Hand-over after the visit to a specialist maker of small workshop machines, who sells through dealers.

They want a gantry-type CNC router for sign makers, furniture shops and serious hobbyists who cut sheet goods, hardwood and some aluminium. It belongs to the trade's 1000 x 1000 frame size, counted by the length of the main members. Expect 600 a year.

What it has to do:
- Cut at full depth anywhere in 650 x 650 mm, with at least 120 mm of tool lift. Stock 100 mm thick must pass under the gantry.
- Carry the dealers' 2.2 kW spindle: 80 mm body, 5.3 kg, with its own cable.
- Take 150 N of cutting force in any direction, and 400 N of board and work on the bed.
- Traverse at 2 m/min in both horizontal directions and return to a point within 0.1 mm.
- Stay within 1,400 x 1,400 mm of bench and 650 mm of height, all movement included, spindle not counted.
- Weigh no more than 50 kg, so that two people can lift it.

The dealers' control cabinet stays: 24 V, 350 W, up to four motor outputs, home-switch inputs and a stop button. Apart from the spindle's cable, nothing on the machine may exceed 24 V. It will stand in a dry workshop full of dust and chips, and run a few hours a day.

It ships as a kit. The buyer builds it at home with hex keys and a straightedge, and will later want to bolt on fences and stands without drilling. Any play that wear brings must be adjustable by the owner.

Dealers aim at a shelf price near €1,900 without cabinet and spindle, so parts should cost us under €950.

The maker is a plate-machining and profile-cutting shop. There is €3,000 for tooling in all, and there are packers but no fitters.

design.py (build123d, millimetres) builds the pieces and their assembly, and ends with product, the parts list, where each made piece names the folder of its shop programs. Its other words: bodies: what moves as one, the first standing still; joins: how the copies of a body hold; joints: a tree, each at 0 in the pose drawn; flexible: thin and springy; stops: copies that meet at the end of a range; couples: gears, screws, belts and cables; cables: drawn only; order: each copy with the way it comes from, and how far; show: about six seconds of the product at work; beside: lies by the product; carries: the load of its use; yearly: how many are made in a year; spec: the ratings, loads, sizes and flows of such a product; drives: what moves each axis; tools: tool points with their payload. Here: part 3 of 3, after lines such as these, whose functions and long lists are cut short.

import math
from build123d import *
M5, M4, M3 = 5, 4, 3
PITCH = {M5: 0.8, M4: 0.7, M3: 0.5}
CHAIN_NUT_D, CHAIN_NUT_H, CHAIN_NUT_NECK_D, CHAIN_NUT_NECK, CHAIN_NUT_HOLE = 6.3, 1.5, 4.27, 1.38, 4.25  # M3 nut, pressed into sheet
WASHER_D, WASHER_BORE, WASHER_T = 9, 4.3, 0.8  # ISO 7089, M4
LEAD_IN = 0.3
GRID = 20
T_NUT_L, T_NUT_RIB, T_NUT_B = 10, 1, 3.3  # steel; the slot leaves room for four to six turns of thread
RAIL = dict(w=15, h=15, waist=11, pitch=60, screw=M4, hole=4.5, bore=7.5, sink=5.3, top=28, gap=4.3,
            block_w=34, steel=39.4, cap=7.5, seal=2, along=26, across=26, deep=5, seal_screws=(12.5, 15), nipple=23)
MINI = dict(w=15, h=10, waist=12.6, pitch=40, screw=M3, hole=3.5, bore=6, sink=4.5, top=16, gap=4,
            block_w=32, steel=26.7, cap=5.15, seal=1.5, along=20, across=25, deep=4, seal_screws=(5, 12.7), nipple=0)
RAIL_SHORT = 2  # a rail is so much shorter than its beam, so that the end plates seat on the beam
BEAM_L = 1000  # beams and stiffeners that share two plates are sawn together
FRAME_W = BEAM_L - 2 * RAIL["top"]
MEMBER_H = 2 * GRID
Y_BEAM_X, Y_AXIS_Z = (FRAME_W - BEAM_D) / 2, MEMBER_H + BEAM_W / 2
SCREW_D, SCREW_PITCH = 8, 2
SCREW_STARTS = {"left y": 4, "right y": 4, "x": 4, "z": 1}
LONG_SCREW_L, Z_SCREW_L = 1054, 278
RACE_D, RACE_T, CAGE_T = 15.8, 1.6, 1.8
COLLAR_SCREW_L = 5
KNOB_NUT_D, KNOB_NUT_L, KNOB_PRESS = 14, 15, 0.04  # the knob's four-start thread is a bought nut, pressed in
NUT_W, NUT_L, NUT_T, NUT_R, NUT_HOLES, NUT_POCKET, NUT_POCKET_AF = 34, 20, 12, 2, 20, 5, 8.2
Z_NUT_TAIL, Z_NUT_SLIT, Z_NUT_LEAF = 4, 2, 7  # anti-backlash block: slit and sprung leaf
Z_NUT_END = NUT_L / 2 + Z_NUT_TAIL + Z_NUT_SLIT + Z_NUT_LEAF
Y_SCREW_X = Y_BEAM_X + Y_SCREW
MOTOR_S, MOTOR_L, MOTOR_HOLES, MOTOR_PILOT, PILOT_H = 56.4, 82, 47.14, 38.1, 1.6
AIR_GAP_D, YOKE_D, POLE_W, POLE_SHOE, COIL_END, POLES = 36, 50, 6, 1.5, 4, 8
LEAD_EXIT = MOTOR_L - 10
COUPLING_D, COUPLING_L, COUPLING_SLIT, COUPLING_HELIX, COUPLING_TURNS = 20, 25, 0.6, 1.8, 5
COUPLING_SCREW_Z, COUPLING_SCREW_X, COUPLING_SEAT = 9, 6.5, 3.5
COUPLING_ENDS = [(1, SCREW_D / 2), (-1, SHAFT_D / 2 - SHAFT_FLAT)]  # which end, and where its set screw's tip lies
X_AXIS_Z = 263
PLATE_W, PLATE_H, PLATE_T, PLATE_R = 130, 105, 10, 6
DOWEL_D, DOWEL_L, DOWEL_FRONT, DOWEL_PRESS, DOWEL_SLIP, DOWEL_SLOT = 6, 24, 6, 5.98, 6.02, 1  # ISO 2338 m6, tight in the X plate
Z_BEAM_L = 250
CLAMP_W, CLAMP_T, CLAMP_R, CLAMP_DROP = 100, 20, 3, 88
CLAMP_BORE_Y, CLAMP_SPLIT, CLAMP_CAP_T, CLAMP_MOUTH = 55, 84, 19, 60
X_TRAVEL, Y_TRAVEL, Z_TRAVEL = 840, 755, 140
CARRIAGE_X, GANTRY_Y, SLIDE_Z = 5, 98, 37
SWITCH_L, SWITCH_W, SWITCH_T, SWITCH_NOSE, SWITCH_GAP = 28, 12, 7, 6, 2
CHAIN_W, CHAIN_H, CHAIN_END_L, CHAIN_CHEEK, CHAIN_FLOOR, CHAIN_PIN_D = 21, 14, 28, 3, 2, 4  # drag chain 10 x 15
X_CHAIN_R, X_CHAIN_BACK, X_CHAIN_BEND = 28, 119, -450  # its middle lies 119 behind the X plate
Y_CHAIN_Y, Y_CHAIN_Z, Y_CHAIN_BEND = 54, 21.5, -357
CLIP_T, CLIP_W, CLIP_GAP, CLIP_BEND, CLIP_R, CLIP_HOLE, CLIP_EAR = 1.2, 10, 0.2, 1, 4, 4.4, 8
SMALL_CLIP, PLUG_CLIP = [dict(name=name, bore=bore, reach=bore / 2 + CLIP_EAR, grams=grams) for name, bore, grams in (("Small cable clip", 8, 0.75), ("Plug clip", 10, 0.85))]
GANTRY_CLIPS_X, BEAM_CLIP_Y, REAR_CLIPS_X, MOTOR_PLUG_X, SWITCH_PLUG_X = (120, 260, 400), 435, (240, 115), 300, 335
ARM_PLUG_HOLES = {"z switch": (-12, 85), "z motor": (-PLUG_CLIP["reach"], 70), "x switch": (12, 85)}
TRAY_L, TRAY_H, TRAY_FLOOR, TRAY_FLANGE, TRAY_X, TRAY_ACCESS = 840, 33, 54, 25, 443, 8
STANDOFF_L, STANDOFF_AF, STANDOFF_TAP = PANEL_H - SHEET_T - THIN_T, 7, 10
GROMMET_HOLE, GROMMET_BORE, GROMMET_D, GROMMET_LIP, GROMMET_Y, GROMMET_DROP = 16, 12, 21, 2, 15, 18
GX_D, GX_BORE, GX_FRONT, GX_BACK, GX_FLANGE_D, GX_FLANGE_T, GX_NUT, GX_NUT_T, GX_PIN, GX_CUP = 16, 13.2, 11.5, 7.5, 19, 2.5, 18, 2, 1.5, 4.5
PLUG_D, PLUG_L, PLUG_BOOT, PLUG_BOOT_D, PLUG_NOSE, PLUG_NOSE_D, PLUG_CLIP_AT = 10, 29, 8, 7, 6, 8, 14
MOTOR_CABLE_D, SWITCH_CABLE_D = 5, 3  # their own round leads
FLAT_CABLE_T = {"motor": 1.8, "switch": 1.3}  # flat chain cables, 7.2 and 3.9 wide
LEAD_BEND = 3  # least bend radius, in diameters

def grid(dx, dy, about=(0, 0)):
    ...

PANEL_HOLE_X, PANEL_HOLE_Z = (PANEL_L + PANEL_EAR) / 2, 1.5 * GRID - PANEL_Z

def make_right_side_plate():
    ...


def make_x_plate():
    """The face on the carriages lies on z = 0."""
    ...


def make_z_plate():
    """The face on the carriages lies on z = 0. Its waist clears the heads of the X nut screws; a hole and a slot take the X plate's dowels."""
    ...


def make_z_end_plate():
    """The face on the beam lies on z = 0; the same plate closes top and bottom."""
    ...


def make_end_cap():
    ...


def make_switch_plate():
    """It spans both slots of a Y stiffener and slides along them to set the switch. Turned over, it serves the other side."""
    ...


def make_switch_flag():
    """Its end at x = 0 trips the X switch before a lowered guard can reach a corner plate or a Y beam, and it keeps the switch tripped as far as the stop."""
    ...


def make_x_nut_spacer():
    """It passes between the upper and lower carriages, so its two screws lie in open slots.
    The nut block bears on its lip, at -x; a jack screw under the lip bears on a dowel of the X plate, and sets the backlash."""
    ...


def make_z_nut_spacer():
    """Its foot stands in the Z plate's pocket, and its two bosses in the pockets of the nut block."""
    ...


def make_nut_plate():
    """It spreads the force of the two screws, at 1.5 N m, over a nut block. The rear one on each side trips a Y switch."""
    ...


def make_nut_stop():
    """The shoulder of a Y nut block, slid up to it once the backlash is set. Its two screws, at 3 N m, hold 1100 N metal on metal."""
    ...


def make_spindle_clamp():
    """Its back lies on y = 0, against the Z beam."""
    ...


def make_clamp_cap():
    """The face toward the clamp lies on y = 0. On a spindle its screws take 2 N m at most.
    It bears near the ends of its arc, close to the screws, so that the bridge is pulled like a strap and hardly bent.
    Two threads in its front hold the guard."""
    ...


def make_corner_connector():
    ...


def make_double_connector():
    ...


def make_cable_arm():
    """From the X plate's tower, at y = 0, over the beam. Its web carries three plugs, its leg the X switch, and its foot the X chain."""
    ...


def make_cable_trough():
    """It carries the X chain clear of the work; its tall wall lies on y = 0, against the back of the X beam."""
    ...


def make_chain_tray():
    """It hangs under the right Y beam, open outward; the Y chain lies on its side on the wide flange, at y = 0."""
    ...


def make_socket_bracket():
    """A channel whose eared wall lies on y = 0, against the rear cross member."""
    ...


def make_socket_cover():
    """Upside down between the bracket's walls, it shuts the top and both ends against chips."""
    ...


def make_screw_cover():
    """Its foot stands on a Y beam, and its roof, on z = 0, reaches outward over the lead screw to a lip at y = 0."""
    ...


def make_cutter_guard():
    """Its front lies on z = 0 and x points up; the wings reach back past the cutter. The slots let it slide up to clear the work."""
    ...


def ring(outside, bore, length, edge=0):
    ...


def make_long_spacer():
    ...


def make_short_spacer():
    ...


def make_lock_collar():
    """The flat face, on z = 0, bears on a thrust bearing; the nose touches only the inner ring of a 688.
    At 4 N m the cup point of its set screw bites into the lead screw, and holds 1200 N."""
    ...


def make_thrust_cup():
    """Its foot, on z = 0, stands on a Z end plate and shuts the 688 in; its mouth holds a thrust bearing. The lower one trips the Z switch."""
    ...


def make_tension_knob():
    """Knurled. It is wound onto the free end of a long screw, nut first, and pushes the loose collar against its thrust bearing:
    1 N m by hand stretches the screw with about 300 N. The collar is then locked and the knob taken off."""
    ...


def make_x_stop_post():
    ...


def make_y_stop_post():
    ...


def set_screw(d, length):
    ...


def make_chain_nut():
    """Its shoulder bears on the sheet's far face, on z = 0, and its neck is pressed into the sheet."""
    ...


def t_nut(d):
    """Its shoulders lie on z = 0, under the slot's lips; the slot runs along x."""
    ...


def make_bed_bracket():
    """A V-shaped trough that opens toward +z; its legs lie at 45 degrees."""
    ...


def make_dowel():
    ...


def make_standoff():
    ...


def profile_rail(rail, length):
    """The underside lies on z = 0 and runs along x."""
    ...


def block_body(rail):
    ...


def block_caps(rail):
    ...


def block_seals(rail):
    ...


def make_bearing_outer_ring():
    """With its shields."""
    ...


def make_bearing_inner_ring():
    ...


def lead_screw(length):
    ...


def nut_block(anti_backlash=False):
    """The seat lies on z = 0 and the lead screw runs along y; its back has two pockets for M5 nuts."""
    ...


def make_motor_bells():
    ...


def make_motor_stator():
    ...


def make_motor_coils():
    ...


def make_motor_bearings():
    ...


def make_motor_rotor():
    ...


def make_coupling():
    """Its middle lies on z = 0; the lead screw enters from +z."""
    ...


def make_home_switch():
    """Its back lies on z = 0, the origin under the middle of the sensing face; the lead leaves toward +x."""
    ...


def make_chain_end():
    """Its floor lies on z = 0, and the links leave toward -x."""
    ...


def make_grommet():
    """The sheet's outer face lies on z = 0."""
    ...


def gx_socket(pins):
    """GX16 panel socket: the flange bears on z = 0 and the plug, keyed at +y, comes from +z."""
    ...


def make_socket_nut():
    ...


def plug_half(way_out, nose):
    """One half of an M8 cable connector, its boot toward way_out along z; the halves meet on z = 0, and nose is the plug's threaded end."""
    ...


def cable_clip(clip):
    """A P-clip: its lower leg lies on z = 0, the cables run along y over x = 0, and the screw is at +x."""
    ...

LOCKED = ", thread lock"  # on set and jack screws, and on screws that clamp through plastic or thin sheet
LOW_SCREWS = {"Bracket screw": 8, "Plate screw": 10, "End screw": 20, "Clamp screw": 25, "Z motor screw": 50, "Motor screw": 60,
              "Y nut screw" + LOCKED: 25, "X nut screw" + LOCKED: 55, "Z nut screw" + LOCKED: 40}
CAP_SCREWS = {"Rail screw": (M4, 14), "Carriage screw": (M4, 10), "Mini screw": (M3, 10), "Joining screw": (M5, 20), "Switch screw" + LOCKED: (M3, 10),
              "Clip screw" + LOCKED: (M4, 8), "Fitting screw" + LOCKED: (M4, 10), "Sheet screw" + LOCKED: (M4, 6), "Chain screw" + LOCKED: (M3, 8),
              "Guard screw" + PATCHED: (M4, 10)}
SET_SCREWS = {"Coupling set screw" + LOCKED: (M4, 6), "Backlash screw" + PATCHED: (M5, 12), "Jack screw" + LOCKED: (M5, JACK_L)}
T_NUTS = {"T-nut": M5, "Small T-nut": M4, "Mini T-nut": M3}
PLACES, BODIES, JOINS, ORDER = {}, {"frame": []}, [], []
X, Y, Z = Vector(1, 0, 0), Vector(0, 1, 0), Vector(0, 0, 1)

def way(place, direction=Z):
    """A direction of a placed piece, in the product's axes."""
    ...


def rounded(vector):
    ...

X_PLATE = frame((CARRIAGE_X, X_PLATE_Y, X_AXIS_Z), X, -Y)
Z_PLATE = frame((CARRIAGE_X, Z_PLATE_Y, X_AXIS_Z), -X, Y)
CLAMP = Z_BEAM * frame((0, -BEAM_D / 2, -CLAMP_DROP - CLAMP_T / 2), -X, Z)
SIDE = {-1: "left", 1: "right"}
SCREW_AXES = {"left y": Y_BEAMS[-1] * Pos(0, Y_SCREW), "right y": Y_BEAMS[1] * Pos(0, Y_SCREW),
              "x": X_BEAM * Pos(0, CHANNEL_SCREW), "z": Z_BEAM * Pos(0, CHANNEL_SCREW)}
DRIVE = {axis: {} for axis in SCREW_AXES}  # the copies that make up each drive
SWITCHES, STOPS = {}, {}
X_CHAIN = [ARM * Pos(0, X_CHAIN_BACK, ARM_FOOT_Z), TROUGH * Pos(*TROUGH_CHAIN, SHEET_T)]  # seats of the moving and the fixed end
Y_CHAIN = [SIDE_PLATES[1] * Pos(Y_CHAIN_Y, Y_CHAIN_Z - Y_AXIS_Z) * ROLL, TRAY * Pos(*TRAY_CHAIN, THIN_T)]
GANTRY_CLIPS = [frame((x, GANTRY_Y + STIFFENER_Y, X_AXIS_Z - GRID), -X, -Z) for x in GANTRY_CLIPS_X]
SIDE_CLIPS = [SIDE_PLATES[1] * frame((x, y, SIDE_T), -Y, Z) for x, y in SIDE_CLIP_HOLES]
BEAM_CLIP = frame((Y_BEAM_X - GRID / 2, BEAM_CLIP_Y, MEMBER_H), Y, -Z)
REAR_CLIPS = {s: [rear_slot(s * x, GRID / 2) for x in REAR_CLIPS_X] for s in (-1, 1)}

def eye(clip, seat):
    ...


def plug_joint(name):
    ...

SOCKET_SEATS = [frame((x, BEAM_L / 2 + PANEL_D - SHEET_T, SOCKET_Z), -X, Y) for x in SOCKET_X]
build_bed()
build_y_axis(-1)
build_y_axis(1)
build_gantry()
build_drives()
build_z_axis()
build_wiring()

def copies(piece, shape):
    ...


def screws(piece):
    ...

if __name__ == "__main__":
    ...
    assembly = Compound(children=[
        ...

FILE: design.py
        *copies("Right side plate", make_right_side_plate()),  # Right side plate
        *copies("X plate", make_x_plate()),  # X plate
        *copies("Z plate", make_z_plate()),  # Z plate
        *copies("Z end plate", make_z_end_plate()),  # Z end plate
        *copies("End cap", make_end_cap()),  # End cap
        *copies("Switch plate", make_switch_plate()),  # Switch plate
        *copies("Switch flag", make_switch_flag()),  # Switch flag
        *copies("X nut spacer", make_x_nut_spacer()),  # X nut spacer
        *copies("Z nut spacer", make_z_nut_spacer()),  # Z nut spacer
        *copies("Nut plate", make_nut_plate()),  # Nut plate
        *copies("Nut stop", make_nut_stop()),  # Nut stop
        *copies("Spindle clamp", make_spindle_clamp()),  # Spindle clamp
        *copies("Clamp cap", make_clamp_cap()),  # Clamp cap
        *copies("Corner connector", make_corner_connector()),  # Corner connector
        *copies("Double connector", make_double_connector()),  # Double connector
        *copies("Cable arm", make_cable_arm()),  # Cable arm
        *copies("Cable trough", make_cable_trough()),  # Cable trough
        *copies("Chain tray", make_chain_tray()),  # Chain tray
        *copies("Socket bracket", make_socket_bracket()),  # Socket bracket
        *copies("Socket cover", make_socket_cover()),  # Socket cover
        *copies("Screw cover", make_screw_cover()),  # Screw cover
        *copies("Cutter guard", make_cutter_guard()),  # Cutter guard
        *copies("Long spacer", make_long_spacer()),  # Long spacer
        *copies("Short spacer", make_short_spacer()),  # Short spacer
        *copies("Lock collar", make_lock_collar()),  # Lock collar
        *copies("Thrust cup", make_thrust_cup()),  # Thrust cup
        *copies("Tension knob", make_tension_knob()),  # Tension knob
        *copies("X stop post", make_x_stop_post()),  # X stop post
        *copies("Y stop post", make_y_stop_post()),  # Y stop post
        *copies("Bed bracket", make_bed_bracket()),  # Bed bracket
        *copies("Rail", profile_rail(RAIL, BEAM_L - RAIL_SHORT)),  # Rail
        *copies("Carriage", block_body(RAIL)),  # Carriage
        *copies("Carriage caps", block_caps(RAIL)),  # Carriage caps
        *copies("Carriage seals", block_seals(RAIL)),  # Carriage seals
        *copies("Mini rail", profile_rail(MINI, Z_BEAM_L - RAIL_SHORT)),  # Mini rail
        *copies("Mini carriage", block_body(MINI)),  # Mini carriage
        *copies("Mini carriage caps", block_caps(MINI)),  # Mini carriage caps
        *copies("Mini carriage seals", block_seals(MINI)),  # Mini carriage seals
        *copies("Lead screw", lead_screw(LONG_SCREW_L)),  # Lead screw
        *copies("Z lead screw", lead_screw(Z_SCREW_L)),  # Z lead screw
        *copies("Nut block", nut_block()),  # Nut block
        *copies("Anti-backlash nut", nut_block(anti_backlash=True)),  # Anti-backlash nut
        *copies("Knob nut", ring(KNOB_NUT_D, SCREW_D, KNOB_NUT_L, LEAD_IN)),  # Knob nut
        *copies("Bearing outer ring", make_bearing_outer_ring()),  # Bearing outer ring
        *copies("Bearing inner ring", make_bearing_inner_ring()),  # Bearing inner ring
        *copies("Thrust seat race", ring(RACE_D, SCREW_D + 0.2, RACE_T, 0.2)),  # Thrust seat race
        *copies("Thrust cage", ring(RACE_D - 0.3, SCREW_D + 0.1, CAGE_T)),  # Thrust cage
        *copies("Thrust shaft race", ring(RACE_D, SCREW_D, RACE_T, 0.2)),  # Thrust shaft race
        *copies("Motor bells", make_motor_bells()),  # Motor bells
        *copies("Motor stator", make_motor_stator()),  # Motor stator
        *copies("Motor coils", make_motor_coils()),  # Motor coils
        *copies("Motor bearings", make_motor_bearings()),  # Motor bearings
        *copies("Motor rotor", make_motor_rotor()),  # Motor rotor
        *copies("Coupling", make_coupling()),  # Coupling
        *copies("Home switch", make_home_switch()),  # Home switch
        *copies("Chain end", make_chain_end()),  # Chain end
        *copies("Motor socket", gx_socket(4)),  # Motor socket
        *copies("Switch socket", gx_socket(8)),  # Switch socket
        *copies("Socket nut", make_socket_nut()),  # Socket nut
        *copies("Standoff", make_standoff()),  # Standoff
        *copies("Grommet", make_grommet()),  # Grommet

        *copies("Motor plug", plug_half(1, PLUG_NOSE)),  # Motor plug
        *copies("Lead socket", plug_half(-1, -PLUG_NOSE)),  # Lead socket
        *copies("Switch plug", plug_half(1, PLUG_NOSE)),  # Switch plug
        *copies("Switch lead socket", plug_half(-1, -PLUG_NOSE)),  # Switch lead socket
        *copies("Small cable clip", cable_clip(SMALL_CLIP)),  # Small cable clip
        *copies("Plug clip", cable_clip(PLUG_CLIP)),  # Plug clip
        *screws("Bracket screw"),  # Bracket screw
        *screws("Plate screw"),  # Plate screw
        *screws("End screw"),  # End screw
        *screws("Clamp screw"),  # Clamp screw
        *screws("Z motor screw"),  # Z motor screw
        *screws("Motor screw"),  # Motor screw
        *screws("Y nut screw, thread lock"),  # Y nut screw, thread lock
        *screws("X nut screw, thread lock"),  # X nut screw, thread lock
        *screws("Z nut screw, thread lock"),  # Z nut screw, thread lock
        *screws("Rail screw"),  # Rail screw
        *screws("Carriage screw"),  # Carriage screw
        *screws("Mini screw"),  # Mini screw
        *screws("Joining screw"),  # Joining screw
        *screws("Switch screw, thread lock"),  # Switch screw, thread lock
        *screws("Clip screw, thread lock"),  # Clip screw, thread lock
        *screws("Fitting screw, thread lock"),  # Fitting screw, thread lock
        *screws("Sheet screw, thread lock"),  # Sheet screw, thread lock
        *screws("Chain screw, thread lock"),  # Chain screw, thread lock
        *screws("Guard screw, locking patch"),  # Guard screw, locking patch
        *copies("Collar set screw, thread lock", set_screw(M5, COLLAR_SCREW_L)),  # Collar set screw, thread lock
        *screws("Coupling set screw, thread lock"),  # Coupling set screw, thread lock
        *screws("Backlash screw, locking patch"),  # Backlash screw, locking patch
        *screws("Jack screw, thread lock"),  # Jack screw, thread lock
        *copies("Dowel", make_dowel()),  # Dowel
        *copies("Washer", ring(WASHER_D, WASHER_BORE, WASHER_T)),  # Washer
        *copies("Chain nut", make_chain_nut()),  # Chain nut
        *copies("T-nut", t_nut(M5)),  # T-nut
        *copies("Small T-nut", t_nut(M4)),  # Small T-nut
        *copies("Mini T-nut", t_nut(M3)),  # Mini T-nut
    ])


# ======== Wiring
def lead(d, *runs, finish="black rubber"):
    """A cable along runs of (body, corners) or (body, corners, bend radius); from one run to the next it hangs free."""
    through = []
    for body, corners, *radius in runs:
        corners = [Vector(c) for c in corners]
        ways = [(b - a).normalized() for a, b in zip(corners, corners[1:])]
        stations = [(corners[0], ways[0])]
        for at, before, after in zip(corners[1:], ways, ways[1:]):
            back = (radius[0] if radius else LEAD_BEND * d) * math.tan(math.radians(before.get_angle(after)) / 2)
            stations += [(at - before * back, before), (at + after * back, after)] if back > LEAD_IN else []
        through += [[body, rounded(at), rounded(along)] for at, along in stations + [(corners[-1], ways[-1])]]
    return {"d": d, "finish": finish, "through": through}


def laid(corners, offset):
    return [Vector(c) + Vector(offset) for c in corners]


def chain_run(seats, bodies, bend, offset=(0, 0, 0), beyond=CHAIN_END_L / 2):
    """The runs along a chain's middle, from its moving end round its bend to its fixed end; each end is entered so far beyond its seat."""
    along = way(seats[0], X)
    moving, fixed = laid([(at * Pos(0, 0, CHAIN_H / 2)).position for at in seats], offset)
    first, second = [at + along * (bend - at.dot(along)) for at in (moving, fixed)]
    radius = (second - first).length / 2
    return [(bodies[0], [moving + along * beyond, moving - along * CHAIN_END_L]),
            (bodies[1], [first + along, first - along * radius, second - along * radius, fixed + along * beyond], radius - LEAD_IN)]


def motor_exit(axis, length):
    """From the coils out through the rear bell."""
    return [(DRIVE[axis]["motor"] * Pos(0, r, -LEAD_EXIT)).position for r in (YOKE_D / 2 - 1, MOTOR_S / 2 + length)]


def switch_exit(axis, length):
    return [(SWITCHES[axis] * Pos(SWITCH_L - SWITCH_NOSE + x, 0, SWITCH_T / 2)).position for x in (0, length)]


def into_plug(name, length):
    return [(plug_joint(name) * Pos(0, 0, PLUG_L + z)).position for z in (length, 0)]


def from_socket(name, length):
    return [(plug_joint(name) * Pos(0, 0, -PLUG_L - z)).position for z in (0, length)]


def own_leads():
    """From each motor and switch to its plug. The Y switch leads pass below their lead screws, the Z switch lead under the nut's spacer."""
    bend, rear = LEAD_BEND * SWITCH_CABLE_D, BEAM_L / 2
    z_motor, z_plug, x_plug = motor_exit("z", 5), into_plug("z motor", 18), into_plug("x motor", 16)
    leads = [lead(MOTOR_CABLE_D, ("z slide", z_motor + [z_motor[1] + (0, 52, -32)]), ("carriage", [z_plug[0] + (0, 4, 32), *z_plug])),
             lead(MOTOR_CABLE_D, ("gantry", motor_exit("x", X_AXIS_Z - MOTOR_S / 2 - x_plug[0].Z) + x_plug))]
    under_arm = X_AXIS_Z + PLATE_H / 2 - 1
    for axis, run in (("z", 30), ("x", 28)):
        start, plug = switch_exit(axis, bend)[0], into_plug(f"{axis} switch", run)
        beside_arm = [(start.X, plug[0].Y, under_arm)] if axis == "z" else [(plug[0].X, plug[0].Y + 45, under_arm)]
        leads.append(lead(SWITCH_CABLE_D, ("carriage", [start, (start.X, start.Y, under_arm), *beside_arm, (plug[0].X, plug[0].Y, under_arm), *plug])))
    for s in (-1, 1):
        axis = f"{SIDE[s]} y"
        motor, switch, plug = motor_exit(axis, GRID), switch_exit(axis, bend), into_plug(f"{axis} switch", 10)
        behind_corner = [(s * x, rear + 32, motor[1].Z) for x in (Y_SCREW_X, Y_BEAM_X - 30)]
        round_wing = [(s * (rear + 4), switch[1].Y, MEMBER_H + 5), (s * (rear + 4), switch[1].Y, plug[0].Z)] + [(s * x, rear + 18, plug[0].Z) for x in (rear + 4, Y_BEAM_X - 40)]
        leads += [lead(MOTOR_CABLE_D, ("frame", motor + behind_corner + into_plug(f"{axis} motor", 16))), lead(SWITCH_CABLE_D, ("frame", switch + round_wing + plug))]
    return leads


def harness():
    """Eight flat leads run from the plugs to the socket box: three through the X chain, four through the Y chain, tied to the chains' ends.
    The chains are 10 x 15 inside: X of R28 and 540 long, Y of R18 and 480 long."""
    rear, x_bodies, y_bodies = BEAM_L / 2, ("carriage", "gantry"), ("gantry", "frame")
    offsets = {"x motor": (1, 1, 1), "z motor": (-1, 1, -1), "z switch": (1, -1, -1), "x switch": (-1, -1, 1),
               **{f"{side} y {kind}": (0, 0, z) for side in SIDE.values() for kind, z in (("motor", 2.9), ("switch", -2.9))}}
    sockets = {"left y motor": 0, "z motor": 2, "x motor": 3, "right y motor": 4}
    along_gantry, side, under = [eye(SMALL_CLIP, at) for at in GANTRY_CLIPS], [eye(SMALL_CLIP, at) for at in SIDE_CLIPS], eye(SMALL_CLIP, BEAM_CLIP)
    x_moving, x_fixed, y_moving, y_fixed = [(at * Pos(CHAIN_END_L, 0, CHAIN_H / 2)).position for at in X_CHAIN + Y_CHAIN]

    def to_box(s, name):
        outer, inner = [eye(PLUG_CLIP if s > 0 else SMALL_CLIP, at) for at in REAR_CLIPS[s]]
        cups = (SOCKET_SEATS[sockets.get(name, 1)] * Pos(0, 0, -GX_BACK - GX_CUP)).position
        inside = [(x, rear + GROMMET_Y, MEMBER_H - GROMMET_DROP) for x in (s * PANEL_HOLE_X, cups.X)]
        return laid([outer + X * s * 15, inner - X * s * 10, *inside], offsets[name]) + [cups - Y * 4, cups]

    def from_gantry(name, corners):
        low = GRID / 2 + 4
        round_plate = [side[1] + Z * 20, (side[1].X, side[1].Y, y_moving.Z), (y_moving.X, side[1].Y, y_moving.Z), y_moving]
        round_corner = [y_fixed, (y_fixed.X, y_fixed.Y + 40, low), (y_fixed.X, TRAY_L / 2 - 40, low), under - Y * 15, under + Y * 12,
                        *[(x, y, low) for x, y in ((FRAME_W / 2 + 10, rear - 35), (FRAME_W / 2 + 10, rear + 18), (MOTOR_PLUG_X - 10, rear + 18))]]
        return [("gantry", corners + laid(round_plate, offsets[name])), *chain_run(Y_CHAIN, y_bodies, Y_CHAIN_BEND, offsets[name]),
                ("frame", laid(round_corner, offsets[name]) + to_box(1, name))]

    def from_carriage(name):
        start = from_socket(name, 1)[0]
        down_leg = laid([(x_moving.X, x_moving.Y, x_moving.Z + 40), x_moving, x_moving - X * 10], offsets[name])
        behind_beam = [x_fixed - X * 10, x_fixed + X * 5, along_gantry[0] - X * 20, along_gantry[-1] + X * 20, (side[0].X, side[0].Y, along_gantry[0].Z)]
        return [("carriage", [start, (start.X, down_leg[0].Y, start.Z), *down_leg]), *chain_run(X_CHAIN, x_bodies, X_CHAIN_BEND, offsets[name]),
                *from_gantry(name, laid(behind_beam, offsets[name]))]

    routes = {name: from_carriage(name) for name in ARM_PLUG_HOLES}
    routes["x motor"] = from_gantry("x motor", from_socket("x motor", 10))
    for s in (-1, 1):
        for name, run in ((f"{SIDE[s]} y motor", 5), (f"{SIDE[s]} y switch", 40)):
            routes[name] = [("frame", from_socket(name, run) + to_box(s, name))]
    chains = [lead(CHAIN_H, *chain_run(*chain, beyond=-CHAIN_END_L / 2), finish="black plastic")
              for chain in ((X_CHAIN, x_bodies, X_CHAIN_BEND), (Y_CHAIN, y_bodies, Y_CHAIN_BEND))]
    return own_leads() + [lead(FLAT_CABLE_T[name.split()[-1]], *runs) for name, runs in routes.items()] + chains


# ======== The product
SILVER, BLACK, BLACK_STEEL = "aluminium", "black anodised", "blackened steel"
EXTRUDED, PLATE, SHEET = "aluminium 6063-T6", "aluminium 6061-T6", "aluminium 5052-H32"
MOTOR = "NEMA 23 stepper motor 57 x 82, 1.8 deg, 2.45 N m, 2.8 A, 3.6 V, D shaft 6.35"
BLOCK = "profile rail carriage 15, standard square (HGH15CA), 11.4 kN"
MINI_BLOCK = "profile rail carriage miniature 15, standard (MGN15C), 4.61 kN"
THRUST = "thrust ball bearing F8-16M, 8 x 16 x 5"
SWITCH = "inductive proximity switch, flat 28 x 12 x 7, reach 4, normally closed, 12 to 24 V, 15 mA, IP67, with moulded lead"
THRUST_RATED, THRUST_PEAK = 390, 960  # N from one screw, at an assumed 50% efficiency: 1 N m running, 2.45 N m holding
Z_THRUST_RATED, Z_THRUST_PEAK = 270, 1100  # N at 0.8 A: 0.29 N m running at an assumed 30%, 0.7 N m holding at 50% at most
SPINDLE_KG = 5.3
BED_LOAD, CUTTING_FORCE = 400, 150  # N: a bed board with its work, and a heavy cut in hardwood


def made(material, finish, *names):
    return {name: {"folder": name.lower().replace(" ", "_"), "material": material, "finish": finish} for name in names}


def bought(name, material, finish, grams, threads=()):
    return {"bought": name, "material": material, "finish": finish, "grams": grams, **({"threads": list(threads)} if threads else {})}


def thread(d, start, end, male=False, pitch=None):
    return {"male": male, "d": d, "pitch": pitch or PITCH[d], "from": rounded(start), "to": rounded(end)}


def block_threads(rail):
    return [thread(rail["screw"], (x, y, rail["top"]), (x, y, rail["top"] - rail["deep"])) for x, y in grid(rail["along"], rail["across"])]


def nut_thread(end):
    return thread(SCREW_D, (0, -NUT_L / 2, NUT_T / 2), (0, end, NUT_T / 2), pitch=SCREW_PITCH)


def screw_entry(length, kind="Tr8x8, pitch 2, 4 starts"):
    return bought(f"lead screw {kind}, {length} long", "stainless steel 304", "stainless steel", round(0.31 * length),
                  [thread(SCREW_D, (0, 0, 0), (0, 0, length), True, SCREW_PITCH)])


def slide(name, on, moves, at, axis):
    travel, pose = STROKES[name]
    return {"name": name, "type": "slide", "on": on, "moves": moves, "at": rounded(at), "axis": rounded(axis), "range": [-travel / 2 - pose, travel / 2 - pose]}


def drive(joint, axis, speed, screws=1, rated=THRUST_RATED, peak=THRUST_PEAK):
    return {"joint": joint, "by": [DRIVE[axis]["stator"], DRIVE[axis]["rotor"]], "rated": screws * rated, "peak": screws * peak, "speed": speed, "brake": False}


STROKES = {"y": (Y_TRAVEL, GANTRY_Y), "x": (X_TRAVEL, CARRIAGE_X), "z": (Z_TRAVEL, SLIDE_Z)}
SCREW_ON = {"left y": ("frame", "y", -1), "right y": ("frame", "y", -1), "x": ("gantry", "x", -1), "z": ("z slide", "z", 1)}

product = {
    "name": "CNC router gantry machine, 1000 x 1000",
    "yearly": 600,
    "pieces": {
        **made(EXTRUDED, SILVER, "Axis beam", "Z beam", "Stiffener", "Cross member", "Middle member", "Bed bearer"),
        **made(PLATE, BLACK, "Corner plate", "Opposite corner plate", "Left side plate", "Right side plate", "X plate", "Z plate", "Z end plate",
               "X nut spacer", "Z nut spacer", "Spindle clamp", "Clamp cap", "Tension knob"),
        **made(EXTRUDED, BLACK, "Corner connector", "Double connector"),
        **made(SHEET, BLACK, "End cap", "Switch plate", "Cable arm", "Cable trough", "Chain tray", "Socket bracket", "Socket cover", "Screw cover"),
        **made("polycarbonate (PC)", "#dbe8ee plastic", "Cutter guard"),  # clear
        **made(PLATE, "aluminium", "Long spacer", "Short spacer"),
        **made("mild steel S235", BLACK_STEEL, "Nut plate", "Nut stop", "Switch flag"),
        **made("free-cutting steel 11SMnPb30", BLACK_STEEL, "Lock collar", "Thrust cup", "X stop post", "Y stop post"),
        "Bed bracket": bought("corner bracket 20 x 20 x 17 for profile 20, slot 6", "die-cast aluminium", "aluminium", 6),
        "Rail": bought(f"profile rail 15 (HGR15), {BEAM_L - RAIL_SHORT} long", "bearing steel", "ground steel", 1450),
        "Carriage": bought(BLOCK, "bearing steel", "ground steel", 165, block_threads(RAIL)),
        "Carriage caps": bought(BLOCK, "acetal (POM)", "#6f9f80 plastic", 12),
        "Carriage seals": bought(BLOCK, "rubber NBR", "#a82424 plastic", 3),
        "Mini rail": bought(f"profile rail miniature 15 (MGN15), {Z_BEAM_L - RAIL_SHORT} long", "bearing steel", "ground steel", 265),
        "Mini carriage": bought(MINI_BLOCK, "bearing steel", "ground steel", 54, block_threads(MINI)),
        "Mini carriage caps": bought(MINI_BLOCK, "acetal (POM)", "#6f9f80 plastic", 4),
        "Mini carriage seals": bought(MINI_BLOCK, "rubber NBR", "#a82424 plastic", 1),
        "Lead screw": screw_entry(LONG_SCREW_L),
        "Z lead screw": screw_entry(Z_SCREW_L, "Tr8x2, pitch 2, single start"),
        "Nut block": bought("nut block for lead screw Tr8x8", "acetal (POM)", "black plastic", 9, [nut_thread(NUT_L / 2)]),
        "Anti-backlash nut": bought("anti-backlash nut block for lead screw Tr8x2", "acetal (POM)", "black plastic", 14,
                                    [nut_thread(Z_NUT_END), thread(M5, (NUT_HOLES / 2, Z_NUT_END, NUT_T / 2), (NUT_HOLES / 2, Z_NUT_END - Z_NUT_LEAF, NUT_T / 2))]),
        "Knob nut": bought(f"round nut Tr8x8, {KNOB_NUT_D} x {KNOB_NUT_L}", "brass", "brass", 14, [thread(SCREW_D, (0, 0, 0), (0, 0, KNOB_NUT_L), pitch=SCREW_PITCH)]),
        "Bearing outer ring": {"bought": "BEARING 688"},
        "Bearing inner ring": {"bought": "BEARING 688"},
        "Thrust seat race": bought(THRUST, "bearing steel 100Cr6", "ground steel", 1.7),
        "Thrust cage": bought(THRUST, "brass", "brass", 1.2),
        "Thrust shaft race": bought(THRUST, "bearing steel 100Cr6", "ground steel", 1.7),
        "Motor bells": bought(MOTOR, "die-cast aluminium", "black paint", 130),
        "Motor stator": bought(MOTOR, "laminated steel", "black paint", 480),
        "Motor coils": bought(MOTOR, "copper", "copper", 130),
        "Motor bearings": bought(MOTOR, "bearing steel", "ground steel", 22),
        "Motor rotor": bought(MOTOR, "steel", "ground steel", 390),
        "Coupling": bought("helical beam coupling 20 x 25, bores 6.35 and 8, clamp and set screws", "aluminium", "aluminium", 15,
                           [thread(M4, (COUPLING_D / 2, 0, s * COUPLING_SCREW_Z), (tip, 0, s * COUPLING_SCREW_Z)) for s, tip in COUPLING_ENDS]
                           + [thread(M3, (-COUPLING_SCREW_X, -COUPLING_SLIT / 2, s * COUPLING_SCREW_Z), (-COUPLING_SCREW_X, -2 * COUPLING_SEAT, s * COUPLING_SCREW_Z)) for s, _ in COUPLING_ENDS]),
        "Home switch": bought(SWITCH, "pbt", "black plastic", 5),
        "Chain end": bought("end bracket of drag chain 10 x 15, sold with the chain", "PA6-GF30", "black plastic", 4),
        **{name: bought(f"GX aviation connector, 16 mm panel socket, {pins} pins, 125 V, 5 A", "zinc alloy, nickel plated", "nickel", 12,
                        [thread(GX_D, (0, 0, 0), (0, 0, GX_FRONT), True, 1)]) for name, pins in (("Motor socket", 4), ("Switch socket", 8))},
        **{clip["name"]: {**bought(f"nylon P-clip {clip['bore']} mm, {CLIP_W} wide, M4, black", "PA6", "black plastic", clip["grams"]), "flexible": True}
           for clip in (SMALL_CLIP, PLUG_CLIP)},
        "Socket nut": bought("panel nut M16 x 1", "brass, nickel plated", "nickel", 1.4, [thread(GX_D, (0, 0, 0), (0, 0, GX_NUT_T), pitch=1)]),
        "Standoff": bought(f"hexagon standoff M4 x {STANDOFF_L}, female-female, {STANDOFF_AF} across flats, brass", "brass", "brass", 9.18,
                           [thread(M4, (0, 0, z), (0, 0, z + s * STANDOFF_TAP)) for z, s in ((0, 1), (STANDOFF_L, -1))]),
        "Grommet": {**bought("rubber grommet for a 16 mm hole, 16 x 12, 2 mm panel", "rubber", "black rubber", 1.44), "flexible": True},
        **{name: bought(f"M8 cable connector pair, moulded, {poles} poles, keyed, 30 V, 4 A", "TPU", "black plastic", 4)
           for name, poles in (("Motor plug", 4), ("Lead socket", 4), ("Switch plug", 3), ("Switch lead socket", 3))},
        **{name: bought(f"low-head socket screw M5 x {length}, class 10.9", "steel", BLACK_STEEL, round(0.7 + 0.12 * length, 1),
                        [thread(M5, (0, 0, 0), (0, 0, -length), True)]) for name, length in LOW_SCREWS.items()},
        **{name: {"bought": f"ISO4762 M{d}x{length}", "finish": "zinc steel" if d == M5 else BLACK_STEEL} for name, (d, length) in CAP_SCREWS.items()},
        **{name: {"bought": f"ISO4026 M{d}x{length}", "finish": BLACK_STEEL} for name, (d, length) in SET_SCREWS.items()},
        "Collar set screw" + LOCKED: bought(f"cup point set screw ISO 4029 M5 x {COLLAR_SCREW_L}, 45H", "steel", BLACK_STEEL, 0.5,
                                            [thread(M5, (0, 0, 0), (0, 0, -COLLAR_SCREW_L), True)]),
        "Dowel": {"bought": f"ISO2338 {DOWEL_D}x{DOWEL_L}"},
        "Washer": {"bought": "ISO7089 M4"},
        "Chain nut": bought("self-clinching nut M3, for sheet from 1.4 thick", "steel", "zinc steel", 0.35,
                            [thread(M3, (0, 0, -CHAIN_NUT_NECK), (0, 0, CHAIN_NUT_H))]),
        **{name: bought(f"slide-in T-slot nut M{d} for profile 20, slot 6", "mild steel", "zinc steel", 2.3,
                        [thread(d, (0, 0, T_NUT_RIB), (0, 0, -T_NUT_B))]) for name, d in T_NUTS.items()},
    },
    "bodies": BODIES,
    "joins": JOINS,
    "beside": ["Tension knob-1", "Knob nut-1"],
    # Each range is the whole stroke. Over the last 62 at either end of X a lowered guard would meet a corner plate or a Y beam.
    # The X switch trips 5 before that, homes the axis there, and halts it unless the Z switch shows the slide at its top.
    "joints": [
        slide("y", "frame", "gantry", (0, GANTRY_Y, Y_AXIS_Z), Y),
        slide("x", "gantry", "carriage", X_PLATE.position, X),
        slide("z", "carriage", "z slide", Z_PLATE.position, Z),
        *[{"name": f"{axis} screw", "type": "hinge", "on": SCREW_ON[axis][0], "moves": f"{axis} screw", "at": rounded(at.position), "axis": rounded(way(at))}
          for axis, at in SCREW_AXES.items()],
    ],
    "couples": [{"follows": f"{axis} screw", "drive": joint, "ratio": sign * 360 / (SCREW_PITCH * SCREW_STARTS[axis]), "starts": SCREW_STARTS[axis], "between": [DRIVE[axis]["screw"], nut]}
                for axis, (_, joint, sign) in SCREW_ON.items() for nut in DRIVE[axis]["nuts"]],
    "stops": [{"joint": joint, "at": d * STROKES[joint][0] / 2 - STROKES[joint][1], "between": [STOPS[axis, d], striker]}
              for axis, (_, joint, _) in SCREW_ON.items() for d, striker in zip((-1, 1), ["Z plate-1"] * 2 if axis == "z" else DRIVE[axis]["nuts"])],
    # Two motors drive Y in step: the left one is named, and the rating is that of both. The speeds are assumed
    "drives": [drive("y", "left y", 42, screws=2), drive("x", "x", 42), drive("z", "z", 6.25, rated=Z_THRUST_RATED, peak=Z_THRUST_PEAK)],
    "tools": [{"on": "Spindle clamp-1", "at": rounded((CLAMP * Pos(0, CLAMP_BORE_Y, CLAMP_T / 2)).position), "payload_kg": SPINDLE_KG}],
    # Supply: one 24 V, 14.6 A (350 W) switch-mode rail, in a control cabinet of its own with four chopper drivers, set to 2.8 A a phase (4 A peak), but to 0.8 A for Z.
    # The cabinet holds the mains fuse and earth, a 5 A fuse for each driver, and a 0.5 A fuse in the switches' 24 V.
    # Nothing on the machine carries more than 24 V; a spindle brings its own earthed cable, hung from above.
    # The cabinet's latching, normally closed stop button drops two contactors: one ahead of that rail, and one ahead of the spindle's inverter.
    # The friction of its single-start screw then has to hold the Z slide, as it has to when the mains fail.
    # The cables end at five keyed GX16 sockets (5 A) in a shut box on the rear cross member, from the left:
    #   1, driver Y1: left Y motor, 4 x 0.5 mm2, along the rear cross member
    #   2, home inputs Y1, Y2, X and Z, fused 24 V and 0 V: the four switches, normally closed, 15 mA and 3 x 0.2 mm2 each; X and Z through the X and Y chains
    #   3, driver Z: Z motor, 4 x 0.5 mm2, through the X and Y chains
    #   4, driver X: X motor, 4 x 0.5 mm2, through the Y chain
    #   5, driver Y2: right Y motor, 4 x 0.5 mm2, along the rear cross member
    # Each motor's and switch's own lead ends in a keyed M8 plug (4 A). The steppers run in open loop: there is no brake, encoder or fan, and the guard has no switch.
    "cables": harness(),
    "order": ORDER,  # on trestles; lead screws are wound through their nuts, not pushed, and leads are laid before their clips are shut
    "show": [{"move": {"x": -300, "y": -380}, "seconds": 1.5}, {"move": {"z": -100}, "seconds": 2.7}, {"move": {"x": 300}, "seconds": 1.2},
             {"move": {"y": 150}, "seconds": 1.2}, {"move": {"z": 0}, "seconds": 2.7}, {"move": {"x": 0, "y": 0}, "seconds": 1}],
    "carries": [{"on": ["Bed bearer-1", "Bed bearer-2", "Bed bearer-3"], "newtons": BED_LOAD}],
    "spec": {"grams": 44000, "volts": 24, "watts": 350,  # the mass is an estimate from catalogue masses; the watts are the supply's
             "loads": [{"on": "Spindle clamp-1", "newtons": CUTTING_FORCE, "way": [0, 1, 0]}]},
}
